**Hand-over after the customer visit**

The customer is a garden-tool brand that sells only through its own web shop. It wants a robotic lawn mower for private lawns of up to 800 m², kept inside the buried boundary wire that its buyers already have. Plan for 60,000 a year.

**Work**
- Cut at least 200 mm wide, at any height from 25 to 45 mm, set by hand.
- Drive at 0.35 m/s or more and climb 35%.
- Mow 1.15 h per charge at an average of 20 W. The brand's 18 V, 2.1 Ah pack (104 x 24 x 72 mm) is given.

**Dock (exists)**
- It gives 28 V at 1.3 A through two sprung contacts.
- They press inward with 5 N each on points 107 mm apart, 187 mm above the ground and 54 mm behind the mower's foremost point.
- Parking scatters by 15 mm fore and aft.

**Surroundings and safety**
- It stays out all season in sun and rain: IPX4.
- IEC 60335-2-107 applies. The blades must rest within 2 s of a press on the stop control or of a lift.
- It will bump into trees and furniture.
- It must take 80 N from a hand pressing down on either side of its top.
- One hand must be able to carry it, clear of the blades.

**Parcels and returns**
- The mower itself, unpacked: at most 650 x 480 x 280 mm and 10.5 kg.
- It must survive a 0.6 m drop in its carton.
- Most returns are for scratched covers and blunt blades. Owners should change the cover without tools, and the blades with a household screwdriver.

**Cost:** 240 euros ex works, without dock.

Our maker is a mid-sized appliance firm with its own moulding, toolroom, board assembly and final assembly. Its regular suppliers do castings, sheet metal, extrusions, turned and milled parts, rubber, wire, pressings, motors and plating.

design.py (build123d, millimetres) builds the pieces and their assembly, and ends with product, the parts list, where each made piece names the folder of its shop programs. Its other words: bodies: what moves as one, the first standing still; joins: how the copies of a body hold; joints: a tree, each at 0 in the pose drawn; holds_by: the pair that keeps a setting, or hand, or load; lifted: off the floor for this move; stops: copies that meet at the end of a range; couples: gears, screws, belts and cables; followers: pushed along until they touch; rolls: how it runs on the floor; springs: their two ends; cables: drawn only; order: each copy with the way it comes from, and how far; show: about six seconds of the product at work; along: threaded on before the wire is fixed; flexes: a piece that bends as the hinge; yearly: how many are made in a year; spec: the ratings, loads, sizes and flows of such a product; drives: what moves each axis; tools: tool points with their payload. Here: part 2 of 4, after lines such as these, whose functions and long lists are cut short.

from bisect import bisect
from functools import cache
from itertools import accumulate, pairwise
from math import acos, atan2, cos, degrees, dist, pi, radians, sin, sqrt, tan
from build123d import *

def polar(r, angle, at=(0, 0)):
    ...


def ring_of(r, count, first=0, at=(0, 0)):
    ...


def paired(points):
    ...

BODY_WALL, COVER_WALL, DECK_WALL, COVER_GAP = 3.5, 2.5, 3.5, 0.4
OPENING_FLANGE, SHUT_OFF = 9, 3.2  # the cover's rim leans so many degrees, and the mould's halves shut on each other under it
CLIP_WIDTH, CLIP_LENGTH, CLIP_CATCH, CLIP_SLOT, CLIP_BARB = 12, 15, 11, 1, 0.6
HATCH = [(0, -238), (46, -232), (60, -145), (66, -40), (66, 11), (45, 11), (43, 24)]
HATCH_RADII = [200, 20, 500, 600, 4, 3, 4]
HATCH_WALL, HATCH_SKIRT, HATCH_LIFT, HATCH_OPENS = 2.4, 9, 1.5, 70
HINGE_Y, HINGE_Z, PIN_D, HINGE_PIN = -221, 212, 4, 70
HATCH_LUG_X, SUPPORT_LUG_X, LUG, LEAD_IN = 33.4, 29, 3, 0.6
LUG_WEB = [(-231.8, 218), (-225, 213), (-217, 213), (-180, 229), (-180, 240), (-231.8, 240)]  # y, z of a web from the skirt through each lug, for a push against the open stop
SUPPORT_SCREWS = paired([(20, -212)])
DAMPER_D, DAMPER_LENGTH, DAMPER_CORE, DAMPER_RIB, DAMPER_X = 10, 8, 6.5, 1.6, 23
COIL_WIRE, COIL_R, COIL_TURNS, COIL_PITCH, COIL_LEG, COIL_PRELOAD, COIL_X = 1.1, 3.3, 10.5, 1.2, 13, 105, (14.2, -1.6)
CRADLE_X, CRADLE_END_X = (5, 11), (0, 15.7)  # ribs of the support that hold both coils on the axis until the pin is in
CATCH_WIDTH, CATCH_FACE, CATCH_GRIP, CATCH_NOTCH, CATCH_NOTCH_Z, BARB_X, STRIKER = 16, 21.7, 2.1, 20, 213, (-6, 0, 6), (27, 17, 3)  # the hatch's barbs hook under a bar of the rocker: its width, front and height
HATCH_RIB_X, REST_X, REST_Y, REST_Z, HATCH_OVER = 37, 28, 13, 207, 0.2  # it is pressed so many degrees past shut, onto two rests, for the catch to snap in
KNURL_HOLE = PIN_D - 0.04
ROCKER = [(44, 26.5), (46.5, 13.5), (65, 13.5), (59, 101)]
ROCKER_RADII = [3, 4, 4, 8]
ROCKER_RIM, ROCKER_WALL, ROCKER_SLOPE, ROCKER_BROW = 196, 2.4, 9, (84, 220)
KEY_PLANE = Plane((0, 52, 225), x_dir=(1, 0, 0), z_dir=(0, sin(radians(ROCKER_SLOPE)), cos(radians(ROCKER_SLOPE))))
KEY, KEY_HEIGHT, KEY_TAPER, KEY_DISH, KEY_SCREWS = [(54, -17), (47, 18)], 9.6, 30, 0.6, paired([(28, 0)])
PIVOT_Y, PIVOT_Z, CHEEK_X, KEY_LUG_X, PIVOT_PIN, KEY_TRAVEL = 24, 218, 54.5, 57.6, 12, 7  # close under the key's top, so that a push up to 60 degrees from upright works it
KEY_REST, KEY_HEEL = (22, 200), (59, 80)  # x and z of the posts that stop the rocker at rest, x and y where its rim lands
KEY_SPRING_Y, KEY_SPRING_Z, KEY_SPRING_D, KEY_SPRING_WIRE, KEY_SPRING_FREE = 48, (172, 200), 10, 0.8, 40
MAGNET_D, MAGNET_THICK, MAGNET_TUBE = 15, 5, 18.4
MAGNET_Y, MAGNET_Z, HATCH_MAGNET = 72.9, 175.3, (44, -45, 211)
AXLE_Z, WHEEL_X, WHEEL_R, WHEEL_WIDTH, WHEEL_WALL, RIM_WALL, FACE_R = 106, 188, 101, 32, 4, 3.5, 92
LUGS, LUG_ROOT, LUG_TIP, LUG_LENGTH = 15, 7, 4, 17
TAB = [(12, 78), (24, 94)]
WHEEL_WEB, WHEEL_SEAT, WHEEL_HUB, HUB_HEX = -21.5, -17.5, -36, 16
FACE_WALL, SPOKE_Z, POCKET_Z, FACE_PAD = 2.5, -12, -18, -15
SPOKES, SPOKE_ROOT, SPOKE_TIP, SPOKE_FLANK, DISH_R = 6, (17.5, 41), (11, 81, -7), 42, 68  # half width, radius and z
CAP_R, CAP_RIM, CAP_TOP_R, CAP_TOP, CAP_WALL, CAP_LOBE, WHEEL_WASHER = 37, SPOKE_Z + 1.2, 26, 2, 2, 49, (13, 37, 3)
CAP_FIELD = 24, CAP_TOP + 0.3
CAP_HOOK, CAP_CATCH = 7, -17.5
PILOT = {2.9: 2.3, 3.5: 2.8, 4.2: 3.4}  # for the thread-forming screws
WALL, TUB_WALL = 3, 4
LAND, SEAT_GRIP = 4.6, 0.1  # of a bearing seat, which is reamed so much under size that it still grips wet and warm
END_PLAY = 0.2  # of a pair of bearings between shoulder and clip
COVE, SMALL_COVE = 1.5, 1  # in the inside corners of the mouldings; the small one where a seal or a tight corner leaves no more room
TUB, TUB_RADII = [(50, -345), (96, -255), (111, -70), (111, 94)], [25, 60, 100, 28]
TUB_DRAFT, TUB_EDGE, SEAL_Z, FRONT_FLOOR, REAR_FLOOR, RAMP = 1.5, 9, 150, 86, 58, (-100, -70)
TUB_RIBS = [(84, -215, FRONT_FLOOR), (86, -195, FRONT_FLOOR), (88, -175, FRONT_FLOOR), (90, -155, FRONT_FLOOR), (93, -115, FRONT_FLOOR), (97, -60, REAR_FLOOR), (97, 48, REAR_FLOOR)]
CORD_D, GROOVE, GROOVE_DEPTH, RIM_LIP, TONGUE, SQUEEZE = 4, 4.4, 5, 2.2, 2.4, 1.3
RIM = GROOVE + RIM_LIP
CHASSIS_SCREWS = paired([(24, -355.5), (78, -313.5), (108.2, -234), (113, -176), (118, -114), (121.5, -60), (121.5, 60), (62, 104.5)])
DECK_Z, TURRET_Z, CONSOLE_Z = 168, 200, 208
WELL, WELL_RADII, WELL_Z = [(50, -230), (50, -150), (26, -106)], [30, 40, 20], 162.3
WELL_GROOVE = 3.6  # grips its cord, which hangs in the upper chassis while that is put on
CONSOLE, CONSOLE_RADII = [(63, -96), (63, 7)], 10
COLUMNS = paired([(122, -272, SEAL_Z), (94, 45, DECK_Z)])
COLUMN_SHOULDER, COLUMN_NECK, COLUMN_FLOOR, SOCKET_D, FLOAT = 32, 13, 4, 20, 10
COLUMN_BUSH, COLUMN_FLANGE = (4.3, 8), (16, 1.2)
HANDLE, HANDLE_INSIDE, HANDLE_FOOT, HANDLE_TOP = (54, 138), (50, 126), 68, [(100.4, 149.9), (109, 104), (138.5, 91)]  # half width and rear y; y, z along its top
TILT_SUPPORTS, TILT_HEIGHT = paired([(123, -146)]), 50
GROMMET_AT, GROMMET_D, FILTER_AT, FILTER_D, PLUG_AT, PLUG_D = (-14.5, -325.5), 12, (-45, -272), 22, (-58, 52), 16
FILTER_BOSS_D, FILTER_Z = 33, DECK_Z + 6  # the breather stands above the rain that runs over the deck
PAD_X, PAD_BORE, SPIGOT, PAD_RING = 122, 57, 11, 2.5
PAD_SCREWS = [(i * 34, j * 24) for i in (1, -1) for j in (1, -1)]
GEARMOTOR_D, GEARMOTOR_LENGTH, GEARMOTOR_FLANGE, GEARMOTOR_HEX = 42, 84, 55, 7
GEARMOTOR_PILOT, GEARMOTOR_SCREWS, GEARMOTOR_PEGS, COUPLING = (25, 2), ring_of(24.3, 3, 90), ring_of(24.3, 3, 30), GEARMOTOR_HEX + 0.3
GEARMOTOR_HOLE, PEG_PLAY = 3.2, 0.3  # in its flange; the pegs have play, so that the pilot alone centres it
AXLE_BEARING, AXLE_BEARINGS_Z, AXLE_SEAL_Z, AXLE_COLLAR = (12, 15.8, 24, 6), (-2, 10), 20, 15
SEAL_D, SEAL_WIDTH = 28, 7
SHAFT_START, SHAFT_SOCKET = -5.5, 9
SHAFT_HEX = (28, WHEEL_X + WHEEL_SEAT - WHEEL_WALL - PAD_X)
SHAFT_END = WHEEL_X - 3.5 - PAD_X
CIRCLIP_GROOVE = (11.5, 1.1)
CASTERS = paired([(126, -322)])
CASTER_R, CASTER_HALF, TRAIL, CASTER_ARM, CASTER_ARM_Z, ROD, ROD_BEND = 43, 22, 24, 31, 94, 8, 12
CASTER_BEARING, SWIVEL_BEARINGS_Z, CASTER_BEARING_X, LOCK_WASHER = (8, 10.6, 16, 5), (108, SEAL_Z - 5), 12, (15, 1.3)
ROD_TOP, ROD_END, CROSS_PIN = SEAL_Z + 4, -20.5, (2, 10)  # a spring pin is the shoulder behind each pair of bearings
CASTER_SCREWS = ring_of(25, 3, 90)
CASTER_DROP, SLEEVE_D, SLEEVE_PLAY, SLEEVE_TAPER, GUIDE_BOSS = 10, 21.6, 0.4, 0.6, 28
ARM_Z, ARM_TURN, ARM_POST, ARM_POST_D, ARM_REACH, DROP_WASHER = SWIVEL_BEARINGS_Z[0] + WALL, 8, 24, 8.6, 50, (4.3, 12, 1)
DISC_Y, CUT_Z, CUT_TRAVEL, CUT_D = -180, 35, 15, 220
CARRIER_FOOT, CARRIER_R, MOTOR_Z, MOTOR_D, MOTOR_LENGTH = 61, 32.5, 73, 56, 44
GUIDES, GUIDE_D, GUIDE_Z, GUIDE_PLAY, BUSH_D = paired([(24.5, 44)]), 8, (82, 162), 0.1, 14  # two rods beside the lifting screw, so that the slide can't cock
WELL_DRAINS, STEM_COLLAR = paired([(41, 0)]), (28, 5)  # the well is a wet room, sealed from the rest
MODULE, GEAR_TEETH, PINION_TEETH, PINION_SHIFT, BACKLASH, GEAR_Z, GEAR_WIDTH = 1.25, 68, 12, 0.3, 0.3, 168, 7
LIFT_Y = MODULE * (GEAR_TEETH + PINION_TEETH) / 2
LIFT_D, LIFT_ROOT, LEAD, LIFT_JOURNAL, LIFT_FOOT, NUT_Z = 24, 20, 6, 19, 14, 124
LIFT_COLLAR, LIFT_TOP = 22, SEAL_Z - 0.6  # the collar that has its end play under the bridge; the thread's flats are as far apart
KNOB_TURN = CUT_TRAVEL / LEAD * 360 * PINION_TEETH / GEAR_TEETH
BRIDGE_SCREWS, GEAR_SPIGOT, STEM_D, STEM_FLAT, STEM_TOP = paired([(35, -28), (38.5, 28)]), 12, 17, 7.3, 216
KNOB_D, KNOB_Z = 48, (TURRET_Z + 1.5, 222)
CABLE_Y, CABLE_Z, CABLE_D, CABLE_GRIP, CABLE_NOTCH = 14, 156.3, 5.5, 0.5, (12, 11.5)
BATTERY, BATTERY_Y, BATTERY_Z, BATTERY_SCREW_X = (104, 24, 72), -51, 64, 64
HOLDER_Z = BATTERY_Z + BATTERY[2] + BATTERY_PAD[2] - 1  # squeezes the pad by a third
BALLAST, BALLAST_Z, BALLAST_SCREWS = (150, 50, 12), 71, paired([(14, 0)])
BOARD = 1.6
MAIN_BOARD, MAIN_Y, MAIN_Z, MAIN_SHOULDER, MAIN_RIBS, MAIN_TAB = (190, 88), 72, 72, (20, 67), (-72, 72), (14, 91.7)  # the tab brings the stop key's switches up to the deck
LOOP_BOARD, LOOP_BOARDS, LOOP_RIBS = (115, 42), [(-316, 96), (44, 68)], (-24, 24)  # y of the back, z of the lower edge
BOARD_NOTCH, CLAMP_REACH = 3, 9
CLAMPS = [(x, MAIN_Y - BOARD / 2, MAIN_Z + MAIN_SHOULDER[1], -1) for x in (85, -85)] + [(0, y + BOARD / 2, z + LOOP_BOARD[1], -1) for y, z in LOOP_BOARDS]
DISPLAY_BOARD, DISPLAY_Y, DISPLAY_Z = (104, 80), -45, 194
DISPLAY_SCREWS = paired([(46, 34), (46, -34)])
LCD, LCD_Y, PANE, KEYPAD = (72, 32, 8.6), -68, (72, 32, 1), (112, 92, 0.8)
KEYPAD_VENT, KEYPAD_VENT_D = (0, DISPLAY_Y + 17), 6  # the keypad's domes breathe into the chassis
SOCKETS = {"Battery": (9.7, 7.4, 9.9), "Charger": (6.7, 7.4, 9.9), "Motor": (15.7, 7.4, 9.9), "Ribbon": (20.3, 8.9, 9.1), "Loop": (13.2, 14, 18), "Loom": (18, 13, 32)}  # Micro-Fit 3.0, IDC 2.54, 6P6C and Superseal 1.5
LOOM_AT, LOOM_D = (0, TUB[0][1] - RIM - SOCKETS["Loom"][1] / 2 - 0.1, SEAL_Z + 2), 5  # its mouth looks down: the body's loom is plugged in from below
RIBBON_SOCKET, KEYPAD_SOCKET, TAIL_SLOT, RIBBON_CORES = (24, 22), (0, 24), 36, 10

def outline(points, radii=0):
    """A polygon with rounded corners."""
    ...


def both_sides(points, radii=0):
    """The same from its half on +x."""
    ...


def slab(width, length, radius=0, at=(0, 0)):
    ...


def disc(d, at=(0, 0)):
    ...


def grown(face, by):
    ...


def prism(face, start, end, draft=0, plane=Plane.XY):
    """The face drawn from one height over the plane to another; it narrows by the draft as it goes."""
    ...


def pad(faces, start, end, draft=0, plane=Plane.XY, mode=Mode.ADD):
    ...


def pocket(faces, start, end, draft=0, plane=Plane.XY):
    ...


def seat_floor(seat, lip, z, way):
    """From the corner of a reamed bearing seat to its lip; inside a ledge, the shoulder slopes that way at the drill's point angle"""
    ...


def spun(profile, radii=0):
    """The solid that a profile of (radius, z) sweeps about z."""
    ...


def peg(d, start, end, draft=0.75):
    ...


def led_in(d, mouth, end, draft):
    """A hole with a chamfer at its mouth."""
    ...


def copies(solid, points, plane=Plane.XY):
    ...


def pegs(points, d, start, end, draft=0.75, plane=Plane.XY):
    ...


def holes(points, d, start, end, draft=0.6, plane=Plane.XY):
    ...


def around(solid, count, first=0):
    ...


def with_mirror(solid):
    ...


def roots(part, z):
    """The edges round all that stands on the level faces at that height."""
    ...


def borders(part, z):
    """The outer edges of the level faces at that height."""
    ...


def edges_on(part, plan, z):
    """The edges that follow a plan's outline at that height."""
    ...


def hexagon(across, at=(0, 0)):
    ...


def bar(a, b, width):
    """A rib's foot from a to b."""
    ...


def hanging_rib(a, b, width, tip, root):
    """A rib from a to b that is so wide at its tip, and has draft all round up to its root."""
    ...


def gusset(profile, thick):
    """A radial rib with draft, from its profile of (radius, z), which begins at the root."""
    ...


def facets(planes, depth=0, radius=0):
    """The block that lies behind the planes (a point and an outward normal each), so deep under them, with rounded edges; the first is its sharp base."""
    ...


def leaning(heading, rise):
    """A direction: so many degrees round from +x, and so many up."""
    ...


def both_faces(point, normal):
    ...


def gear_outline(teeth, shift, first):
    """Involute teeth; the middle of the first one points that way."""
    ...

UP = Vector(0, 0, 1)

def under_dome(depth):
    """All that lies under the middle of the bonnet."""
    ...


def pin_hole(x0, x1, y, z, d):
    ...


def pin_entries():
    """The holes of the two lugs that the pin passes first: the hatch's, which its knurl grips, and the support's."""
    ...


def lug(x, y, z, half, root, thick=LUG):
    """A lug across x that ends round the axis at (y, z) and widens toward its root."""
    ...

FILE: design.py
def hatch_shell(depth):
    with BuildPart() as shell:
        pad(grown(both_sides(HATCH, HATCH_RADII), -depth), 210, 245, 1)
        add(under_dome(depth - HATCH_LIFT), mode=Mode.INTERSECT)
        fillet(shell.faces().sort_by(SortBy.AREA)[-2:].sort_by(Axis.Z)[-1].edges(), SMALL_COVE if depth else 1.8)
    return shell.part


def catch_notch(front):
    """Where the rocker's bar lies over the barbs."""
    return prism(slab(CATCH_WIDTH + 2, CATCH_FACE + 0.3 - front, 0, (0, (CATCH_FACE + 0.3 + front) / 2)), ROCKER_RIM - 0.15, ROCKER_RIM + STRIKER[2] + 2.5)


def make_hatch():
    rear = HATCH[-1][1]
    with BuildPart() as hatch:
        add(hatch_shell(0))
        ribs = [prism(bar((side * HATCH_LUG_X, HINGE_Y + 25), (side * HATCH_RIB_X, 0), 1.4), 218, 246, -0.6) for side in (1, -1)]  # they run out of the lugs' webs
        add([hatch_shell(HATCH_WALL).cut(*ribs), under_dome(HATCH_SKIRT)], mode=Mode.SUBTRACT)
        # The finger lift along the rear edge
        add(facets([((0, 8, 233.5), -UP), ((0, 14, 238), leaning(-90, 88)), ((0, 14, 238), leaning(90, 55)), ((0, -20, 238), leaning(-90, 30)), *both_faces((35, 14, 238), leaning(0, 60))]).cut(under_dome(1.2 - HATCH_LIFT)))
        # Hinge lugs with their webs, the springs' rib, two feet, the magnet's tube and the catch
        hanging = [lug(x, HINGE_Y, HINGE_Z, 5, 235) for x in (HATCH_LUG_X, -HATCH_LUG_X)]
        hanging += with_mirror(prism(outline(LUG_WEB), HATCH_LUG_X - 3, HATCH_LUG_X + 3, plane=Plane.YZ) & hanging_rib((HATCH_LUG_X, -240), (HATCH_LUG_X, -170), HATCH_WALL, HINGE_Z, 240))
        hanging += [prism(slab(30, 1.6, 0, (0, HINGE_Y + COIL_LEG - 1.5)), HINGE_Z + COIL_R + COIL_WIRE / 2, 240, -0.6)]
        hanging += [prism(slab(2, 10, 0, (x, REST_Y)), REST_Z + (REST_Y + 5 - HINGE_Y) * sin(radians(HATCH_OVER)), 240, -0.6) for x in (REST_X, -REST_X)]
        *spot, seat = HATCH_MAGNET
        hanging += [Pos(*spot) * peg(MAGNET_TUBE, seat, 242, -0.5)]
        tip, top, barb = ROCKER_RIM - 5.5, ROCKER_RIM - 0.15, CATCH_FACE - CATCH_GRIP
        shank = outline([(CATCH_FACE + 0.9, tip), (rear - 0.3, tip), (rear + 0.2, 226), (rear - 0.5, 228), (rear - 0.5, 232), (CATCH_FACE - 0.1, 232), (CATCH_FACE + 0.3, top)])
        hanging += [prism(shank, -CATCH_WIDTH, CATCH_WIDTH, plane=Plane.YZ) & prism(slab(CATCH_WIDTH, 20, 0, (0, rear)), tip, 240, -0.6)]
        side = outline([(CATCH_FACE + 1, tip + 0.3), (rear - 1, tip + 0.3), (rear - 1, 240), (barb - 0.4, 240), (barb, top - 0.75)])
        hanging += [prism(side, x - 3, x + 3, plane=Plane.YZ) & prism(slab(1.5, 20, 0, (x, rear)), tip, 240, -0.5) for x in BARB_X]
        add([part & under_dome(1.2 - HATCH_LIFT) for part in hanging])
        ceiling = min(hatch.faces().sort_by(SortBy.AREA)[-2:], key=lambda face: face.normal_at().Z)
        fillet([edge for wire in ceiling.inner_wires() for edge in wire.edges()], HATCH_WALL / 3)
        add([catch_notch(10), pin_entries()[0], pin_hole(0, 40, HINGE_Y, HINGE_Z, PIN_D + 0.05)], mode=Mode.SUBTRACT)
        holes([spot], MAGNET_D + 0.15, seat, seat + MAGNET_THICK, 0)
        add((Pos(*spot) * peg(MAGNET_D - 1, seat, 242)) & under_dome(HATCH_WALL + 0.3 - HATCH_LIFT), mode=Mode.SUBTRACT)
    return hatch.part


def damper_bore(x0, x1):
    """With the way for the damper's rib."""
    return pin_hole(x0, x1, HINGE_Y, HINGE_Z, DAMPER_D - 0.08).fuse(prism(slab(DAMPER_RIB + 0.2, 2, 0, (HINGE_Y, HINGE_Z - DAMPER_D / 2)), x0, x1, plane=Plane.YZ)).solid()


def cradle(x, d):
    """A rib with a round-bottomed notch about the hinge's axis, open upward."""
    r = d / 2
    notch = both_sides([(r, -r), (r + 0.3, 2), (r + 0.9, 3)], [r - 0.2, 0, 0])
    return prism(slab(1.6, 11, 0, (x, HINGE_Y)), HINGE_Z + 2, TURRET_Z + 2, -0.6) - prism(Pos(HINGE_Y, HINGE_Z) * notch, x - 2, x + 2, plane=Plane.YZ)


def make_hatch_support():
    rest = HINGE_Y + COIL_LEG - 1.5
    with BuildPart() as support:
        pad(slab(2 * SUPPORT_LUG_X + 6, 24, 2, (0, HINGE_Y + 3)), TURRET_Z, TURRET_Z + 3, 1)
        add([lug(SUPPORT_LUG_X, HINGE_Y, HINGE_Z, 7.5, TURRET_Z + 2, 3.6), lug(-SUPPORT_LUG_X, HINGE_Y, HINGE_Z, 5, TURRET_Z + 2, 3.6)])
        pad(slab(30, 2, 0, (0, rest)), TURRET_Z + 2, HINGE_Z - COIL_R - COIL_WIRE / 2, 1)
        add([cradle(x, d) for places, d in ((CRADLE_X, 2 * COIL_R + COIL_WIRE + 0.3), (CRADLE_END_X, PIN_D + 0.6)) for x, in paired(zip(places))])
        add([damper_bore(DAMPER_X, 40), pin_entries()[1]], mode=Mode.SUBTRACT)
        holes(SUPPORT_SCREWS, 4.6, TURRET_Z + 3, TURRET_Z)
    return support.part


def make_hatch_spring():
    length = COIL_TURNS * COIL_PITCH
    with BuildPart() as spring:
        pad(disc(2 * COIL_R + COIL_WIRE), -length - COIL_WIRE / 2, COIL_WIRE / 2, plane=Plane.YZ)
        pocket(disc(2 * COIL_R - COIL_WIRE), -length - 1, 1, plane=Plane.YZ)
        pad([disc(COIL_WIRE - 0.02, (0, -COIL_R)), disc(COIL_WIRE - 0.02, (-length, COIL_R))], 0, -COIL_LEG, plane=Plane.XZ)
    return spring.part


def rocker_shell(depth):
    with BuildPart() as shell:
        pad(grown(both_sides(ROCKER, ROCKER_RADII), -depth), ROCKER_RIM - bool(depth), 236, 0.75)
        split(bisect_by=KEY_PLANE.offset(-depth), keep=Keep.BOTTOM)
        split(bisect_by=Plane((0, *ROCKER_BROW), z_dir=leaning(90, 45)).offset(-depth), keep=Keep.BOTTOM)
        fillet(shell.edges().filter_by(Axis.X).filter_by(lambda edge: abs(edge.center().Y - ROCKER_BROW[0]) < 3), 7 - depth)
        tops = [face for face in shell.faces() if face.normal_at().Z > 0.5]
        fillet([edge for face in tops for edge in face.edges() if sum(edge in other.edges() for other in tops) == 1], SMALL_COVE if depth else 1.5)
    return shell.part


def pressed(y, z):
    """Where a point of the rocker lies with the key down."""
    return polar(dist((y, z), (PIVOT_Y, PIVOT_Z)), degrees(atan2(z - PIVOT_Z, y - PIVOT_Y)) - KEY_TRAVEL, (PIVOT_Y, PIVOT_Z))


def make_key_rocker():
    """The grey cradle of the stop key. Pressed, it tips back: first its magnet leaves the main board's switches, then its bar slides off the hatch's barbs."""
    width, front, height = STRIKER
    wall = ROCKER[0][1]
    with BuildPart() as room:
        add(rocker_shell(ROCKER_WALL))
    with BuildPart() as rocker:
        add(rocker_shell(0))
        add(room.part, mode=Mode.SUBTRACT)
        pocket(grown(both_sides(KEY, 3.5), 1.6), 0, -KEY_DISH, 50, KEY_PLANE)  # the key lies in a shallow dish
        pocket(slab(6, 2.6, 0.5, (0, KEY[0][1] + 1.4)), -KEY_DISH, -KEY_DISH - 0.6, 20, KEY_PLANE)  # room for the gate's scar under the key's rim
        # Cheeks, the spring's seat, the magnet's tube and the bar
        hanging = [lug(x, PIVOT_Y, PIVOT_Z, 5, 232, 2.4) for x in (CHEEK_X, -CHEEK_X)]
        hanging += [Pos(0, KEY_SPRING_Y) * peg(KEY_SPRING_D + 1.5, KEY_SPRING_Z[1], 232, -0.5), Pos(0, MAGNET_Y) * peg(MAGNET_TUBE, MAGNET_Z, 232, -0.5)]
        add([part & rocker_shell(1.2).fuse(prism(slab(140, 100, 0, (0, 55)), 165, ROCKER_RIM + 1)) for part in hanging])
        roof = max(rocker.faces().filter_by(KEY_PLANE).filter_by(lambda face: face.normal_at().Z < 0), key=lambda face: face.area)
        fillet([edge for wire in roof.inner_wires() for edge in wire.edges()], SMALL_COVE)
        pegs([(0, KEY_SPRING_Y)], KEY_SPRING_D - 2 * KEY_SPRING_WIRE - 0.6, KEY_SPRING_Z[1], KEY_SPRING_Z[1] - 3, 3)
        holes([(0, KEY_SPRING_Y)], 5, KEY_SPRING_Z[1] - 3, 221.5)
        holes([(0, MAGNET_Y)], MAGNET_D + 0.15, MAGNET_Z, MAGNET_Z + MAGNET_THICK, 0)
        add((Pos(0, MAGNET_Y) * peg(MAGNET_D - 1, MAGNET_Z, 232)).split(KEY_PLANE.offset(-ROCKER_WALL - 0.3), Keep.BOTTOM), mode=Mode.SUBTRACT)
        pad(both_sides([(width / 2, front), (width / 2, wall + 1)], [2, 0]), ROCKER_RIM, ROCKER_RIM + height, 1)
        add(prism(slab(CATCH_NOTCH, 40, 0, (0, wall)), ROCKER_RIM, CATCH_NOTCH_Z, SHUT_OFF) & prism(slab(40, 10, 0, (0, CATCH_FACE + 5)), ROCKER_RIM, CATCH_NOTCH_Z, 1), mode=Mode.SUBTRACT)
        holes([tuple(KEY_PLANE.from_local_coords((*p, -1.5)))[:2] for p in KEY_SCREWS], 3.5, 228, 220)
        add([pin_hole(side * (CHEEK_X - 2), side * 70, PIVOT_Y, PIVOT_Z, KNURL_HOLE) for side in (1, -1)], mode=Mode.SUBTRACT)
    return rocker.part


def key_shell(depth):
    (x0, y0), (x1, y1) = KEY
    side = leaning(degrees(atan2(x0 - x1, y1 - y0)), KEY_TAPER)
    return facets([((0, 0, 0), -UP), ((0, 0, KEY_HEIGHT), UP), ((0, y0, 0), leaning(-90, KEY_TAPER)), ((0, y1, 0), leaning(90, KEY_TAPER + 8)), *both_faces((x0, y0, 0), side)], depth, 3.5 - depth)


def make_stop_key():
    with BuildPart() as key:
        add(key_shell(0))
        add(key_shell(2), mode=Mode.SUBTRACT)
        pegs(KEY_SCREWS, 5.8, 0, KEY_HEIGHT - 1, -1)
        holes(KEY_SCREWS, PILOT[2.9], 0, KEY_HEIGHT - 1.3)
    return key.part


# Rear wheels


def tab_outline():
    return both_sides([*TAB, (TAB[1][0], 97)], [3, 0, 0])


def make_wheel():
    middle, lean = -WHEEL_WIDTH / 2, 0.5
    inner = WHEEL_R - RIM_WALL
    section = [(0, WHEEL_SEAT), (12, WHEEL_SEAT), (12.3, WHEEL_WEB), (70, WHEEL_WEB), (FACE_R - 1, -5), (FACE_R + 0.2, -4), (FACE_R + 0.4, 0), (WHEEL_R - lean, 0), (WHEEL_R, middle)]
    section += [(WHEEL_R - lean, -WHEEL_WIDTH), (inner, -WHEEL_WIDTH), (inner - 0.6, -3), (FACE_R + 3, -3), (FACE_R + 2.5, -6), (71, WHEEL_WEB - WHEEL_WALL), (12, WHEEL_WEB - WHEEL_WALL), (11.7, WHEEL_HUB), (0, WHEEL_HUB)]
    radii = [0, 0, 0, 10, 0, 0, 0.8, 2, 0, 0.8, 0, 0, 0, 0, 12, 1, 0, 0]
    tooth = lambda start, end: prism(both_sides([(LUG_ROOT / 2, WHEEL_R - 1.5), (LUG_TIP / 2, AXLE_Z)]), start, end, 0.6)
    with BuildPart() as wheel:
        add(spun(section, radii))
        add(around(tooth(middle, middle + LUG_LENGTH - 3), LUGS) + around(tooth(middle, middle - LUG_LENGTH + 1.5), LUGS, 180 / LUGS))
        # Three tabs that key the grey face, cored from behind
        add(around(prism(tab_outline(), WHEEL_WEB, 1.5, 2) - spun([(0, -40), (110, -40), (110, -2), (FACE_R + 1.5, -2), (FACE_R + 1, -5.5), (70.5, WHEEL_WEB - 1.5), (0, WHEEL_WEB - 1.5)]), 3))
        add(around(prism(both_sides([(TAB[0][0] - 2, TAB[0][1] + 3.5), (TAB[1][0] - 4, TAB[1][1] - 1)], 2), WHEEL_WEB - 2, -1.5, 2), 3), mode=Mode.SUBTRACT)
        add(around(gusset([(11, WHEEL_WEB - 2), (55, WHEEL_WEB - 2), (11, WHEEL_HUB + 1)], 2.4), 6, 30))
        pocket(hexagon(HUB_HEX + 0.2), WHEEL_HUB, WHEEL_SEAT - WHEEL_WALL, 0.3)
        holes([(0, 0)], 12.4, WHEEL_SEAT, WHEEL_SEAT - WHEEL_WALL)
    return wheel.part


def face_form(depth):
    """All that lies behind the grey face's front, or behind a surface so deep under it: a dish with six raised spokes."""
    (w0, r0), (w1, r1, z1), slant = SPOKE_ROOT, SPOKE_TIP, depth * 0.35
    dish = [(0, FACE_PAD), (15.5 - depth, FACE_PAD), (15.8 - depth, POCKET_Z), (25 + depth, POCKET_Z), (28 + depth * 0.7, SPOKE_Z), (r0 - slant, SPOKE_Z), (r0 + 5 - slant, POCKET_Z)]
    dish += [(DISH_R + slant, POCKET_Z), (FACE_R - 3 + slant, -0.5), (FACE_R + 5, -0.5)]
    radii = [0, SMALL_COVE, COVE, COVE, COVE, COVE if depth else 0, COVE, COVE, COVE if depth else 0, 0, 0, 0]
    root, run = Vector(w0, r0, SPOKE_Z), Vector(w1 - w0, r1 - r0, z1 - SPOKE_Z)
    flank = run.cross(leaning(180, 90 - SPOKE_FLANK)).normalized()
    spoke = [((0, r0, -30), -UP), (root, Vector(1, 0, 0).cross(run)), ((0, 30, 0), leaning(-90, 0)), ((0, FACE_R - 3, 0), leaning(90, 0)), *both_faces(tuple(root), flank)]
    with BuildPart() as form:
        add(spun([*((r, z - depth) for r, z in dish), (FACE_R + 5, -40 - depth), (0, -40 - depth)], radii))
        add(around(facets(spoke, depth, COVE if depth else 0), SPOKES))
    return form.part


def make_wheel_face():
    with BuildPart() as face:
        add(face_form(0))
        add(face_form(FACE_WALL), mode=Mode.SUBTRACT)
        pad(disc(2 * FACE_R), -30, 5, mode=Mode.INTERSECT)
        add(around(prism(grown(tab_outline(), 0.3), WHEEL_WEB, 1.5, 2), 3), mode=Mode.SUBTRACT)
        holes([(0, 0)], 12.4, FACE_PAD, WHEEL_WEB)
        # Slots and ledges for the cap's hooks
        add(around(prism(slab(CAP_HOOK + 2, 2, 0, (0, CAP_R + 1.25)), SPOKE_Z - 1, CAP_CATCH, 1), 3))
        add(around(prism(slab(CAP_HOOK + 0.6, 3.2, 0, (0, CAP_R - 1.35)), SPOKE_Z + 1, SPOKE_Z - FACE_WALL - 0.5), 3), mode=Mode.SUBTRACT)
    return face.part


def cap_form(depth):
    rim = CAP_RIM
    lobe = [((0, 30, rim), -UP), ((0, 30, -0.8), leaning(90, 78)), ((0, CAP_LOBE, rim), leaning(90, 16)), ((0, 21, rim), leaning(-90, 25)), *both_faces((8.5, CAP_LOBE, rim), leaning(24, 16))]
    with BuildPart() as form:
        add(spun([(0, rim - depth), (CAP_R - depth, rim - depth), (CAP_R - 1.5 - depth, rim + 6 - depth * 0.4), (CAP_TOP_R - depth * 0.4, CAP_TOP - 0.8 - depth), (0, CAP_TOP - depth)], [0, 0, 6 - depth, 3, 0]))
        add(around(facets(lobe, depth, 3 - depth), 3, 60))
    return form.part


def make_hub_cap():
    """Three hooks under its rim snap into the wheel face."""
    r, tip = CAP_R, CAP_CATCH - 3.2
    hook = [(r - 1.6, CAP_RIM + 0.5), (r - 1.3, tip), (r - 0.3, tip), (r + CLIP_BARB + 0.2, CAP_CATCH - 0.7), (r + CLIP_BARB + 0.2, CAP_CATCH - 0.1), (r + 0.1, CAP_CATCH - 0.1), (r, CAP_RIM + 0.5)]
    with BuildPart() as cap:
        add(cap_form(0))
        pegs([(0, 0)], 2 * CAP_FIELD[0], CAP_TOP - 1.5, CAP_FIELD[1], 20)  # the flat field for the emblem
        add(cap_form(CAP_WALL), mode=Mode.SUBTRACT)
        add(around(prism(outline(hook), -5, 5, plane=Plane.YZ) & prism(slab(CAP_HOOK, 100), CAP_RIM + 0.5, tip, SHUT_OFF), 3))
    return cap.part


# Chassis


def tub_plan(by=0):
    return grown(both_sides(TUB, TUB_RADII), by)


def well_plan(by=0):
    return grown(both_sides(WELL, WELL_RADII), by)


def band(plan, inner, outer, start, end, draft=1):
    """A wall that follows a plan between two offsets, and thins as it goes."""
    return prism(plan(outer), start, end, draft) - prism(plan(inner), start, end, -draft)


@cache
def tub(depth):
    side = outline([(-400, 200), (-400, FRONT_FLOOR), (RAMP[0], FRONT_FLOOR), (RAMP[1], REAR_FLOOR), (150, REAR_FLOOR), (150, 200)], [0, 0, 20, 20, 0, 0])
    with BuildPart() as shape:
        pad(tub_plan(-depth), SEAL_Z, REAR_FLOOR - 5, TUB_DRAFT)
        pad(grown(side, -depth), -150, 150, plane=Plane.YZ, mode=Mode.INTERSECT)
        floors = [face for face in shape.faces() if face.normal_at().Z < -0.5]
        fillet([edge for face in floors for edge in face.edges() if sum(edge in other.edges() for other in floors) == 1], TUB_EDGE - depth)
    return shape.part


def towers():
    """Hollow screw posts that stand on the floor: x, y, floor, top."""
    posts = [(x, y + DISC_Y, FRONT_FLOOR, SEAL_Z) for x, y in BRIDGE_SCREWS]
    posts += [(x, y, REAR_FLOOR, HOLDER_Z) for x, y in paired([(BATTERY_SCREW_X, BATTERY_Y)])]
    return posts + [(x, y + way * CLAMP_REACH, FRONT_FLOOR if y < RAMP[0] else REAR_FLOOR, z) for x, y, z, way in CLAMPS]

def board_ribs():
    """Notched ribs that the upright boards stand in: x, the board's middle y, floor, the board's lower edge."""
    ribs = [(x, MAIN_Y - BOARD / 2, REAR_FLOOR, MAIN_Z) for x in MAIN_RIBS]
    return ribs + [(x, y + BOARD / 2, FRONT_FLOOR if y < RAMP[0] else REAR_FLOOR, z) for y, z in LOOP_BOARDS for x in LOOP_RIBS]


AXLES = [Plane((side * PAD_X, 0, AXLE_Z), x_dir=(0, side, 0), z_dir=(side, 0, 0)) for side in (1, -1)]


def pad_bore():
    r, gland = PAD_BORE / 2, PAD_BORE / 2 + 0.68 * PAD_RING
    return spun([(0, 1), (gland + 0.5, 1), (gland + 0.5, 0), (gland, -0.5), (gland, -3.4), (r + 0.1, -3.4), (r - 0.05, -19), (0, -19)])


def handle():
    """The loop across the tail that the mower is carried by; the hand comes in under the bumper."""
    plan = lambda half, rear, radius: both_sides([(half, TUB[-1][1] - 8), (half, rear)], [0, radius])
    side = outline([(HANDLE_TOP[-1][0], HANDLE_FOOT), (TUB[-1][1] - 6, HANDLE_FOOT), (TUB[-1][1] - 6, HANDLE_TOP[0][1]), *HANDLE_TOP])
    return (prism(plan(*HANDLE, 10), SEAL_Z, HANDLE_FOOT - 1, 0.5) - prism(plan(*HANDLE_INSIDE, 7), SEAL_Z, HANDLE_FOOT - 1, -0.5)) & prism(side, -60, 60, plane=Plane.YZ)


SLEEVES = [Pos(x, y) * Rot(0, 0, 180 - ARM_TURN if x > 0 else ARM_TURN) for x, y in CASTERS]


def make_lower_chassis():
    floor, rear, (x_caster, y_caster), (x_column, y_column, _) = FRONT_FLOOR + TUB_WALL, REAR_FLOOR + TUB_WALL, CASTERS[0], COLUMNS[0]
    with BuildPart() as chassis:
        add(tub(0))
        # Rim with its screw bosses
        pad(tub_plan(RIM), SEAL_Z, SEAL_Z - GROOVE_DEPTH - 2.5, 1)
        fillet(roots(chassis, SEAL_Z - GROOVE_DEPTH - 2.5), COVE)
        pegs(CHASSIS_SCREWS + TILT_SUPPORTS, 9, SEAL_Z, SEAL_Z - 16.5)
        add(handle())
        # Its bar is cored from above, between ribs, and drained
        cores = [(x, (HANDLE[1] + HANDLE_INSIDE[1]) / 2) for x in (-36, -12, 12, 36)]
        pocket([slab(22, 5, 1.5, spot) for spot in cores], 98, HANDLE_FOOT + WALL, 1)
        holes(cores, 3, HANDLE_FOOT + WALL, HANDLE_FOOT)
        # Two hooks that clip the loom's socket to the rim
        x, y = SOCKETS["Loom"][0] / 2 - 0.15, LOOM_AT[1] - SOCKETS["Loom"][1] / 2
        add(with_mirror(prism(outline([(x, y + 14), (x, y), (x - 0.6, y - 0.4), (x + 0.6, y - 3), (x + 2, y - 3), (x + 2.2, y + 14)]), SEAL_Z, SEAL_Z - GROOVE_DEPTH - 2.5, 0.75)))
        # Outriggers for casters and front columns, and ears for the tilt supports
        plate = outline([(52, -338), (x_caster + 17, y_caster - 18), (x_column + 16, y_column + 14), (95, -240)], [0, 15, 15, 0])
        webs = [bar(a, b, 1.8) for a, b in (((x_caster - 8, y_caster - 9), (51, -334)), ((x_caster - 9, y_caster + 8), (79, -285)), ((x_caster - 1, y_caster + 12), (x_column, y_column - 3)), ((x_column - 3, y_column + 1), (91, -260)))]
        arms = [prism(plate, SEAL_Z, SEAL_Z - WALL, 1), prism(slab(24, 20, 9, (TILT_SUPPORTS[0][0] - 2, TILT_SUPPORTS[0][1])), SEAL_Z, SEAL_Z - WALL, 1)]
        arms += [prism(web, SEAL_Z - depth, SEAL_Z - 1, -0.6) for web, depth in zip(webs, (30, 30, 15, 15))]
        arms += [Pos(x_caster, y_caster) * peg(GUIDE_BOSS, SEAL_Z, ARM_Z, 0.6), Pos(x_column, y_column) * peg(9, SEAL_Z, SEAL_Z - 16)]
        # Two ribs tie each ear to the wall, 15 deep below the groove's floor
        arms += [prism(bar((TILT_SUPPORTS[0][0] + 4, TILT_SUPPORTS[0][1] + aside), (102, TILT_SUPPORTS[0][1] + aside), 1.8), SEAL_Z - GROOVE_DEPTH - 17.5, SEAL_Z - 1, -0.6) for aside in (4, -4)]
        add([copy for arm in arms for copy in with_mirror(arm)])
        # Pads for the wheel drives
        for axle in AXLES:
            pegs([(0, 0)], PAD_BORE + 8, -13.5, 0, 0.75, axle)
            pegs(PAD_SCREWS, 9, -13.5, 0, 0.75, axle)
            pad([bar((x * 0.75, y * 0.75), (x * 0.93, y * 0.93), 2.2) for x, y in PAD_SCREWS], -13.5, -1, 0.75, axle)
        add([tub(TUB_WALL), band(tub_plan, 0, GROOVE, SEAL_Z, SEAL_Z - GROOVE_DEPTH)], mode=Mode.SUBTRACT)
        fillet(roots(chassis, SEAL_Z - GROOVE_DEPTH) + borders(chassis, SEAL_Z - GROOVE_DEPTH), SMALL_COVE)
        # The well of the cutting system: wall, sockets of the guide rods and the lifting screw's spigot
        add(band(well_plan, -TONGUE / 2, TONGUE / 2, WELL_Z, floor - 1, -0.5))
        fillet([edge for side in (1, -1) for edge in edges_on(chassis, well_plan(side * (TONGUE / 2 + (WELL_Z - floor) * tan(radians(0.5)))), floor)], COVE)
        guides = [(x, y + DISC_Y) for x, y in GUIDES]
        pegs(guides, BUSH_D, FRONT_FLOOR + 1, GUIDE_Z[0] - WALL)
        pegs([(0, DISC_Y + LIFT_Y)], LIFT_FOOT, floor - 1, floor + 7, 0.5)
        add([Pos(x, y) * peg(9.5, top, bottom + 1, -1.2) for x, y, bottom, top in towers()])
        # Ribs on the walls and the front floor
        ribs = [prism(bar((x, y), (x + 30, y), 1.4), SEAL_Z - 4, bottom, -0.5) for x, y, bottom in TUB_RIBS] + [prism(bar((WELL[0][0], y), (130, y), 1.8), floor + 9, floor - 1, -0.5) for x, y, _ in TUB_RIBS[:4]]
        add([copy for rib in ribs for copy in with_mirror(rib & tub(TUB_WALL - 1))])
        # Battery bay, ballast seat and the boards' ribs
        add(band(lambda by: grown(slab(BATTERY[0] + 0.6, BATTERY[1] + 0.6, 3, (0, BATTERY_Y)), by), 0, 2.4, rear - 1, rear + 22))
        pad([slab(2, BATTERY[1] + 2, 0, (x, BATTERY_Y)) for x in (35, -35)], rear - 1, BATTERY_Z, 1)
        pad([slab(2.2, BALLAST[1], 0, (x, 0)) for x in (60, -60, 30, -30)], rear - 1, BALLAST_Z, 1)
        pegs(BALLAST_SCREWS, 9.5, rear - 1, BALLAST_Z)
        add([prism(slab(2.6, 14, 0, (x, y)), bottom + 2, z + 9, 0.75) for x, y, bottom, z in board_ribs()])
        cuts = [prism(slab(6, BOARD + 0.2, 0, (x, y)), z + BOARD_NOTCH, z + 10, -1) for x, y, bottom, z in board_ribs()]
        cuts += [Pos(x, y) * peg(4.9, top - 16.5, bottom - 1, -1.2) for x, y, bottom, top in towers()]
        cuts += [Pos(x, y) * peg(PILOT[4.2], top, top - 14.3, 0.5) for x, y, bottom, top in towers()]
        cuts += copies(peg(PILOT[4.2], SEAL_Z, SEAL_Z - 14, 0.5), CHASSIS_SCREWS + TILT_SUPPORTS + paired([(x_column, y_column)]))
        cuts += copies(peg(PILOT[4.2], BALLAST_Z, REAR_FLOOR + 2.4, 0.5), BALLAST_SCREWS)
        cuts += [Pos(0, DISC_Y) * peg(2 * CARRIER_R + 0.6, floor, FRONT_FLOOR, 0), Pos(0, DISC_Y + LIFT_Y) * peg(LIFT_FOOT - 4.4, floor + 7, floor, 1), Pos(*PLUG_AT) * peg(PLUG_D, rear, REAR_FLOOR, 0)]
        cuts += [prism(slab(8, CABLE_NOTCH[0], 0, (WELL[0][0], DISC_Y + CABLE_Y)), WELL_Z - CABLE_NOTCH[1], WELL_Z + 1, -2)]
        cuts += [Pos(*GROMMET_AT) * peg(GROMMET_D, floor, FRONT_FLOOR, 0), *(Pos(x, y + DISC_Y) * peg(5, floor, FRONT_FLOOR, 0) for x, y in WELL_DRAINS)]
        cuts += copies(led_in(GUIDE_D - 0.08, floor, GUIDE_Z[0], 0), guides)
        cuts += [place * hole for place in SLEEVES for hole in (led_in(SLEEVE_D + SLEEVE_PLAY, ARM_Z, SEAL_Z, SLEEVE_TAPER), Pos(ARM_POST, 0) * led_in(ARM_POST_D + 0.7, SEAL_Z - WALL, SEAL_Z, 1))]
        cuts += [solid for axle in AXLES for solid in (axle.location * pad_bore(), *copies(peg(PILOT[4.2], 0, -11, 0.5), PAD_SCREWS, axle))]
        add(cuts, mode=Mode.SUBTRACT)
    return chassis.part


@cache
def lid(depth):
    """The upper chassis' outside or inside: deck, the turret over the well, the keypad's console and the breather's boss."""
    forms = []
    for plan, foot, top, draft, edge in (
        (tub_plan(-depth), SEAL_Z, DECK_Z, 3, 4.5),
        (well_plan(WALL - GROOVE / 2 - RIM_LIP - depth), DECK_Z - WALL, TURRET_Z, 1, 4),
        (grown(both_sides(CONSOLE, CONSOLE_RADII), -depth), DECK_Z - WALL, CONSOLE_Z, 2, 4),
        (disc(FILTER_BOSS_D - 2 * depth, FILTER_AT), DECK_Z - WALL, FILTER_Z, 3, 4),
    ):
        with BuildPart() as form:
            pad(plan, foot, top - depth, draft)
            fillet(form.edges().group_by(Axis.Z)[-1], edge - depth)
        forms.append(form.part)
    with BuildPart() as whole:
        add(forms)
        if not depth:
            fillet(roots(whole, DECK_Z), COVE)
    return whole.part


def make_upper_chassis():
    under = DECK_Z - WALL
    display_screws = [(x, y + DISPLAY_Y) for x, y in DISPLAY_SCREWS]
    rear_columns = [(x, y) for x, y, z in COLUMNS[2:]]
    with BuildPart() as chassis:
        add(lid(0))
        pad([tub_plan(RIM), *(disc(10, spot) for spot in CHASSIS_SCREWS)], SEAL_Z, SEAL_Z + WALL)
        fillet(roots(chassis, SEAL_Z + WALL), COVE)
        add(lid(WALL), mode=Mode.SUBTRACT)
        # Tongue for the outer sealing strip, groove for the well's
        add(band(tub_plan, (GROOVE - TONGUE) / 2, (GROOVE + TONGUE) / 2, SEAL_Z, SEAL_Z - GROOVE_DEPTH + CORD_D - SQUEEZE, 2))
        fillet(edges_on(chassis, tub_plan((GROOVE - TONGUE) / 2), SEAL_Z) + edges_on(chassis, tub_plan((GROOVE + TONGUE) / 2), SEAL_Z), 0.8)
        add([band(well_plan, *sorted((side * WELL_GROOVE / 2, side * (GROOVE / 2 + RIM_LIP))), under, under - 5.4) for side in (1, -1)])
        fillet(edges_on(chassis, well_plan(GROOVE / 2 + RIM_LIP), under), COVE)
        # Bosses under the roofs
        pegs(rear_columns, 9, under + 1, DECK_Z - 15.5)
        pegs(SUPPORT_SCREWS, 9, TURRET_Z - 1, TURRET_Z - 13.5)
        pegs(display_screws, 6.6, CONSOLE_Z - 1, DISPLAY_Z + BOARD)
        pegs([(0, DISC_Y)], STEM_D + 5.5, TURRET_Z - 1, GEAR_Z + 22.3)
        # A collar under the knob keeps the rain from its stem
        pegs([(0, DISC_Y)], STEM_COLLAR[0], TURRET_Z - 1, TURRET_Z + STEM_COLLAR[1])
        holes([(0, DISC_Y)], STEM_COLLAR[0] - 4, TURRET_Z + STEM_COLLAR[1], TURRET_Z)
        # The hatch's rests
        pad([bar((x, 3), (x, REST_Y + 7), 2.6) for x in (REST_X, -REST_X)], REST_Z, DECK_Z - 1, -0.6)
        # Two fingers that steady the main board behind its sockets
        add([prism(outline([(MAIN_Y + 0.02, under + 1), (MAIN_Y + 0.1, under - 8), (MAIN_Y + 1.5, under - 10), (MAIN_Y + 3, under - 10), (MAIN_Y + 8, under + 1)]), -40, 40, plane=Plane.YZ) & prism(slab(2, 30, 0, (x, MAIN_Y)), under + 1, under - 10, 1) for x in (31, -31)])
        # Lugs, stops and spring seat of the key rocker
        add([lug(x, PIVOT_Y, PIVOT_Z, 5.5, DECK_Z - 1) for x in (KEY_LUG_X, -KEY_LUG_X)])
        inside, (heel_y, heel_z) = ROCKER[0][1] + ROCKER_WALL + 0.08, pressed(KEY_HEEL[1], ROCKER_RIM)
        pad([bar((x, inside), (x, inside + 9), 2) for x in (KEY_REST[0], -KEY_REST[0])], KEY_REST[1], DECK_Z - 1, -0.6)
        pad([slab(10, 2.4, 0, (x, heel_y - 1.2)) for x in (KEY_HEEL[0], -KEY_HEEL[0])], heel_z, DECK_Z - 1, -0.6)
        add(Pos(0, KEY_SPRING_Y) * spun([(0, under + 1), (6, under + 1), (5.8, KEY_SPRING_Z[0]), (3.9, KEY_SPRING_Z[0]), (3.6, KEY_SPRING_Z[0] + 3), (0, KEY_SPRING_Z[0] + 3)]))
        cuts = copies(peg(4.6, SEAL_Z + WALL, SEAL_Z), CHASSIS_SCREWS) + copies(peg(PILOT[4.2], DECK_Z, DECK_Z - 13, 0.5), rear_columns)
        cuts += copies(peg(PILOT[4.2], TURRET_Z, TURRET_Z - 11, 0.5), SUPPORT_SCREWS) + copies(peg(PILOT[2.9], DISPLAY_Z + BOARD, DISPLAY_Z + 11, 0.5), display_screws)
        cuts += [Pos(0, DISC_Y) * peg(STEM_D + 0.6, TURRET_Z, GEAR_Z + 20, 0.5), Pos(0, KEY_SPRING_Y) * peg(5.5, under, KEY_SPRING_Z[0] + 1, 6)]
        cuts += [pin_hole(side * (KEY_LUG_X - 3), side * (KEY_LUG_X + 3), PIVOT_Y, PIVOT_Z, PIN_D + 0.2) for side in (1, -1)]
        # Display window with its rebate, the keypad's tail slot and vent, breather holes and the height scale's ticks
        cuts += [prism(slab(PANE[0] + 0.4, PANE[1] + 0.4, 3, (0, LCD_Y)), CONSOLE_Z, CONSOLE_Z - PANE[2]), prism(slab(PANE[0] - 6, PANE[1] - 6, 2, (0, LCD_Y)), CONSOLE_Z, CONSOLE_Z - WALL)]
        cuts += [prism(slab(16, 2.5, 1, (0, DISPLAY_Y + TAIL_SLOT)), CONSOLE_Z, CONSOLE_Z - WALL), prism(disc(KEYPAD_VENT_D, KEYPAD_VENT), CONSOLE_Z, CONSOLE_Z - WALL)]
        cuts += [prism(hexagon(3.6, spot), FILTER_Z, FILTER_Z - WALL) for spot in [FILTER_AT, *ring_of(5.6, 6, 30, FILTER_AT)]]
        cuts += [prism(bar(polar(KNOB_D / 2 + 1.5, 90 + KNOB_TURN * k / 4, (0, DISC_Y)), polar(KNOB_D / 2 + 6, 90 + KNOB_TURN * k / 4, (0, DISC_Y)), 1.2), TURRET_Z, TURRET_Z - 0.4) for k in range(-4, 5)]
        add(cuts, mode=Mode.SUBTRACT)
    return chassis.part


def cord(plan):
    path = plan.outer_wire()
    with BuildPart() as strip:
        sweep(Plane(path @ 0, z_dir=path % 0) * disc(CORD_D), path)
    return strip.part


def make_chassis_seal():
    return cord(tub_plan(GROOVE / 2))


def make_well_seal():
    return cord(well_plan())


def make_cable_seal():
    """Fills the notch where the cutting motor's cable leaves the well; about that cable."""
    width, depth = CABLE_NOTCH
    low, high = WELL_Z - depth - CABLE_Z, WELL_Z - CABLE_Z
    with BuildPart() as seal:
        pad(both_sides([(width / 2 + 0.5, low - 0.5), (width / 2 + 0.9, high)]), -1.4, 1.4)
        pad(both_sides([(width / 2 + 2, low - 0.5), (width / 2 + 2, high - 3.1)]), 1.4, 3)
        pad(both_sides([(width / 2 + 2, low - 0.5), (width / 2 + 2, high - 3.1)]), -1.4, -2.8)
        pocket(disc(CABLE_D - CABLE_GRIP), -4, 4)
    return seal.part


def bush_flange():
    """Radius and z round the flange of a column's bush, from the screw's seat to the chassis."""
    r, under = COLUMN_FLANGE[0] / 2, COLUMN_FLOOR - COLUMN_FLANGE[1]
    return [(r, COLUMN_FLOOR), (r, under), (COLUMN_BUSH[1] / 2, under), (COLUMN_BUSH[1] / 2, 0)]


def make_column():
    """A rubber post that lets the body float. It is moulded round a steel bush, whose flange traps its foot on the chassis; its head snaps into the body's socket."""
    top, neck = COLUMN_SHOULDER, COLUMN_NECK / 2
    outside = [(13, 0), (13, 5), (9.5, 7), (8, top - 4), (10, top - 2), (10, top), (neck, top), (neck, top + DECK_WALL), (neck + 2, top + DECK_WALL), (neck + 2, top + 5), (neck - 0.8, top + 8)]
    with BuildPart() as column:
        add(spun([*outside, (4.5, top + 8), (4.2, COLUMN_FLOOR), *bush_flange()]))
    return column.part


def make_column_bush():
    return turned([(COLUMN_BUSH[0] / 2, 0), (COLUMN_BUSH[0] / 2, COLUMN_FLOOR), *bush_flange()])


def make_tilt_support():
    """Catches the body when it is pressed down on one side."""
    with BuildPart() as post:
        add(spun([(2.3, 0), (9, 0), (9, 2.5), (7.6, 3), (6.8, TILT_HEIGHT), (4.8, TILT_HEIGHT), (4.3, WALL), (2.3, WALL)], [0, 0, 0, 0, 0.8, 0, 0, 0]))
    return post.part


# Wheel drives


def make_motor_housing():
    seat, spigot, (inner, outer), width = AXLE_BEARING[2] / 2 - SEAT_GRIP / 2, PAD_BORE / 2 - 0.2, AXLE_BEARINGS_Z, AXLE_BEARING[3]
    end, gland = AXLE_SEAL_Z + SEAL_WIDTH, SEAL_D / 2 - 0.1
    bore = [(seat + 0.4, inner), (seat, inner + width - LAND), *seat_floor(seat, 10.7, inner + width, 1), *seat_floor(seat, 10.9, outer, -1)[::-1], (seat, outer + LAND), (seat + 0.4, outer + width - 0.8), (gland - 0.7, outer + width - 0.8), (gland - 0.6, AXLE_SEAL_Z)]
    with BuildPart() as housing:
        pad(slab(82, 66, 9), 0, WALL, 1)
        add(spun([(spigot - 2.8, 0), (spigot, 0), (spigot, -3.4), (spigot - 0.15, -SPIGOT + 0.6), (spigot - 0.7, -SPIGOT), (spigot - 2.6, -SPIGOT)]))
        pegs([(0, 0)], SEAL_D + 6, WALL, end, 1.2)
        fillet(roots(housing, WALL), COVE)
        # The gear motor's pilot centres it on the bearings' own core, and three pegs take its torque
        pegs([(0, 0)], 30.2, 0, -SPIGOT)
        fillet(roots(housing, 0) + [edge for edge in borders(housing, 0) if edge.is_closed], SMALL_COVE)
        pegs(GEARMOTOR_SCREWS, 6.2, 0, -SPIGOT)
        pad([bar(polar(14, 30 + 120 * k), polar(spigot - 1, 30 + 120 * k), 3.6) for k in range(3)], 0, -SPIGOT, 0.75)
        pegs(GEARMOTOR_PEGS, GEARMOTOR_HOLE - PEG_PLAY, -SPIGOT, -SPIGOT - 2.5, 1.5)
        add(around(gusset([(14, 2), (31, 2), (31, 4), (14, end - 3)], 2.2), 6))
        add(spun([(0, inner), *bore, (gland, AXLE_SEAL_Z), (gland + 0.06, end - 1), (gland + 0.5, end), (0, end)]), mode=Mode.SUBTRACT)
        add(led_in(GEARMOTOR_PILOT[0] + 0.1, -SPIGOT, inner, 0.6), mode=Mode.SUBTRACT)
        holes(GEARMOTOR_SCREWS, PILOT[2.9], -SPIGOT, 0)
        holes(PAD_SCREWS, 4.6, WALL, 0)
    return housing.part


def shaft_profile():
    """Radius and z from the inner end to the hexagon, and from there to the tip."""
    r, clip, shoulder = AXLE_BEARING[0] / 2, AXLE_BEARINGS_Z[0] - END_PLAY, AXLE_BEARINGS_Z[1] + AXLE_BEARING[3]
    inner = [(r - 0.5, SHAFT_START), (r, SHAFT_START + 0.5), (r, shoulder), (AXLE_COLLAR / 2 - 0.4, shoulder), (AXLE_COLLAR / 2, shoulder + 0.8), (AXLE_COLLAR / 2, SHAFT_HEX[0])]
    return inner, [(6, SHAFT_HEX[1]), (6, SHAFT_END - 1), (5, SHAFT_END)], clip


def make_wheel_shaft():
    inner, outer, clip = shaft_profile()
    with BuildPart() as shaft:
        add(spun([(0, SHAFT_START), *inner, *outer, (0, SHAFT_END)]))
        pad(hexagon(HUB_HEX), *SHAFT_HEX)
        add(spun([(CIRCLIP_GROOVE[0] / 2, clip), (8, clip), (8, clip - CIRCLIP_GROOVE[1]), (CIRCLIP_GROOVE[0] / 2, clip - CIRCLIP_GROOVE[1])]), mode=Mode.SUBTRACT)
        pocket(hexagon(COUPLING), SHAFT_START, SHAFT_START + SHAFT_SOCKET)
        add(drilled(COUPLING, SHAFT_START, SHAFT_START + SHAFT_SOCKET + 2), mode=Mode.SUBTRACT)
    return shaft.part


def drilled(d, mouth, depth):
    """A hole that ends in a 140 degree point."""
    return spun([(0, mouth), (d / 2, mouth), (d / 2, depth), (0, depth + (1 if depth > mouth else -1) * d / 2 * tan(radians(20)))])


def make_gearmotor():
    """Bought: a brushless motor with Hall sensors on a three-stage planetary gear."""
    r, face = GEARMOTOR_D / 2, -SPIGOT
    with BuildPart() as case:
        pilot, nose_z = GEARMOTOR_PILOT[0] / 2, face + GEARMOTOR_PILOT[1]
        add(spun([(4.1, nose_z), (pilot - 0.3, nose_z), (pilot, nose_z - 0.3), (pilot, face), (GEARMOTOR_FLANGE / 2, face), (GEARMOTOR_FLANGE / 2, face - 3), (r, face - 3), (r, face - 40), (r - 1, face - 40), (r - 1, face - 42), (r, face - 42), (r, face - GEARMOTOR_LENGTH + 8), (r - 2, face - GEARMOTOR_LENGTH + 8), (r - 3, face - GEARMOTOR_LENGTH), (0, face - GEARMOTOR_LENGTH), (0, face - 12), (4.1, face - 12)]))
        holes(GEARMOTOR_SCREWS + GEARMOTOR_PEGS, GEARMOTOR_HOLE, face, face - 3, 0)
    return case.part


def make_gearmotor_output():
    with BuildPart() as output:
        pegs([(0, 0)], 8.1, -SPIGOT - 12, SHAFT_START - 0.5, 0)
        tip = SHAFT_START + SHAFT_SOCKET - 0.5
        pad(hexagon(GEARMOTOR_HEX), SHAFT_START - 0.5, tip - 1)
        pad(hexagon(GEARMOTOR_HEX), tip - 1, tip, 30)
    return output.part


# Casters


def rod_corners():
    return [(0, 0, ROD_TOP), (0, 0, CASTER_ARM_Z), (CASTER_ARM, TRAIL, CASTER_ARM_Z), (CASTER_ARM, TRAIL, CASTER_R), (ROD_END, TRAIL, CASTER_R)]


def pin_seats():
    """Where the cross pins begin, under the swivel's and beside the wheel's bearings; each lies in the rod's neutral plane."""
    d, length = CROSS_PIN
    return [Plane((-length / 2, 0, SWIVEL_BEARINGS_Z[0] - d / 2), (0, 1, 0), (1, 0, 0)), Plane((CASTER_BEARING_X + CASTER_BEARING[3] + d / 2, TRAIL - length / 2, CASTER_R), (0, 0, 1), (0, 1, 0))]


def make_caster_spindle():
    with BuildPart() as spindle:
        with BuildLine():
            FilletPolyline(*rod_corners(), radius=ROD_BEND)
        with BuildSketch(Plane.XY.offset(ROD_TOP)):
            Circle(ROD / 2)
        sweep()
        chamfer([edge for face in spindle.faces().filter_by(GeomType.PLANE) for edge in face.edges()], 0.5)
        for seat in pin_seats():
            pocket(disc(CROSS_PIN[0]), 0, CROSS_PIN[1], plane=seat)
    return spindle.part


def make_caster_sleeve():
    """Carries the swivel bearings and slides in the outrigger. Its flange takes the load; its arm holds the lift magnet in a reamed, drained seat, and a post that keeps it from turning and ends the drop."""
    seat, (low, high), top = CASTER_BEARING[2] / 2 - SEAT_GRIP / 2, SWIVEL_BEARINGS_Z, SEAL_Z + CASTER_DROP
    cup, brim = MAGNET_D / 2 - SEAT_GRIP / 2, ARM_Z + MAGNET_THICK + LEAD_IN
    with BuildPart() as sleeve:
        pad([disc(GUIDE_BOSS - 0.8), bar((0, 0), (ARM_REACH, 0), 13)], low, ARM_Z, 1)
        pegs([(0, 0)], SLEEVE_D, ARM_Z, SEAL_Z, SLEEVE_TAPER)
        pegs([(ARM_POST, 0)], ARM_POST_D, top, ARM_Z, -SLEEVE_TAPER)
        pegs([(ARM_REACH, 0)], MAGNET_TUBE, low, brim)
        pad(bar((ARM_POST + 3, 0), (ARM_REACH - 8, 0), 2), ARM_Z, ARM_Z + MAGNET_THICK, 1)
        add(spun([(0, low), (seat + 0.4, low), (seat, low + 0.4), *seat_floor(seat, 7.1, low + 5, 1), *seat_floor(seat, 6.8, high, -1)[::-1], (seat, SEAL_Z - 0.4), (seat + 0.4, SEAL_Z), (0, SEAL_Z)]), mode=Mode.SUBTRACT)
        add(Pos(ARM_REACH, 0) * spun([(0, low), (4.6, low), *seat_floor(cup, 4.5, ARM_Z, -1)[::-1], (cup, ARM_Z + LAND), (cup + LEAD_IN, brim), (0, brim)]), mode=Mode.SUBTRACT)
        holes([(ARM_POST, 0)], 5, low, top - 16.5, 0.6)
        holes([(ARM_POST, 0)], PILOT[4.2], top, top - 14.3, 0.5)
    return sleeve.part


def caster_shell(lap):
    """One half of the barrel wheel with its bearing seat; lap 1 carries the inner lip of the joint, -1 the recess for it."""
    r, h, seat, z = CASTER_R, CASTER_HALF, CASTER_BEARING[2] / 2 - SEAT_GRIP / 2, CASTER_BEARING_X
    joint = [(r - 3.4, 0), (r - 3.3, -2.4), (r - 2.2, -2.4), (r - 2.1, 0)] if lap > 0 else [(r - 3.4, 2.6), (r - 1.8, 2.6), (r - 1.7, 0)]
    section = [(r, 0), (r - 0.8, 10), (r - 5, h), (12, h), (11.5, z + 5), (seat + 0.4, z + 5), (seat, z + LAND), *seat_floor(seat, 6.9, z, -1), (6.7, z - 2.4), (10.5, z - 2.4), (10.7, z + 2.6), (14, z + 2.6), (14.4, h - 2.6), (r - 6.9, h - 2.6), (r - 3.7, 9.5), *joint]
    return spun(section, [0, 50, 8, 1, *[0] * 11, 5.5, 30, *[0] * len(joint)])


def make_caster_inner_half():
    with BuildPart() as half:
        add(caster_shell(1))
        pegs(CASTER_SCREWS, 7.6, CASTER_HALF - 1, 0)
        holes(CASTER_SCREWS, PILOT[3.5], 0, 18.5)
    return half.part


def make_caster_outer_half():
    with BuildPart() as half:
        add(caster_shell(-1))
        pegs(CASTER_SCREWS, 12.4, CASTER_HALF - 1, 0)
        holes(CASTER_SCREWS, 7.8, CASTER_HALF, 2.6, 0.75)
        holes(CASTER_SCREWS, 3.9, 2.6, 0)
    return half.part


# Cutting height


def thread_turn(section, z, turn=360, first=0):
    """A section (radius, z) carried along the lifting screw's right-hand helix."""
    path = Edge.make_helix(LEAD, LEAD * turn / 360, LIFT_D / 2)
    return Pos(0, 0, z) * Rot(0, 0, first) * Solid.sweep(Plane.XZ.location * outline(section), Wire([path]), is_frenet=True)


def thread_section(crest, root, play):
    """A tooth of the trapezoidal thread, between two radii."""
    half = lambda r: LEAD / 4 + (r - (LIFT_D + LIFT_ROOT) / 4) * tan(radians(15)) * (1 if root > crest else -1) - play
    return [(crest, -half(crest)), (root, -half(root)), (root, half(root)), (crest, half(crest))]


def make_lifting_screw():
    foot, top, r, collar = FRONT_FLOOR + TUB_WALL, LIFT_TOP, LIFT_ROOT / 2, LIFT_COLLAR / 2
    with BuildPart() as screw:
        add(spun([(0, foot), (r, foot), (r, top - 2.7), (collar, top - 1.8), (collar, top), (LIFT_JOURNAL / 2, top), (LIFT_JOURNAL / 2, GEAR_Z - 0.5), (0, GEAR_Z - 0.5)]))
        for k in range(-4, 3):
            add(thread_turn(thread_section(LIFT_D / 2, r - 0.5, 0), NUT_Z + (k + 0.5) * LEAD))
        # Two flats keep the mould's parting line off the crest
        add(with_mirror(prism(outline([(collar, 0), (collar - 0.1, 6), (LIFT_D, 6), (LIFT_D, -6), (collar - 0.1, -6)]), foot, top - 2.3)), mode=Mode.SUBTRACT)
        pad(gear_outline(PINION_TEETH, PINION_SHIFT, -90 + 180 / PINION_TEETH), GEAR_Z - 0.5, GEAR_Z + GEAR_WIDTH + 0.5)
        holes([(0, 0)], LIFT_FOOT + 0.4, foot, GEAR_Z - 3, 0.75)
        holes([(0, 0)], 8, GEAR_Z - 3, GEAR_Z + GEAR_WIDTH + 0.5, 1)
    return screw.part


BUSH_FOOT = FRONT_FLOOR + TUB_WALL + CUT_TRAVEL
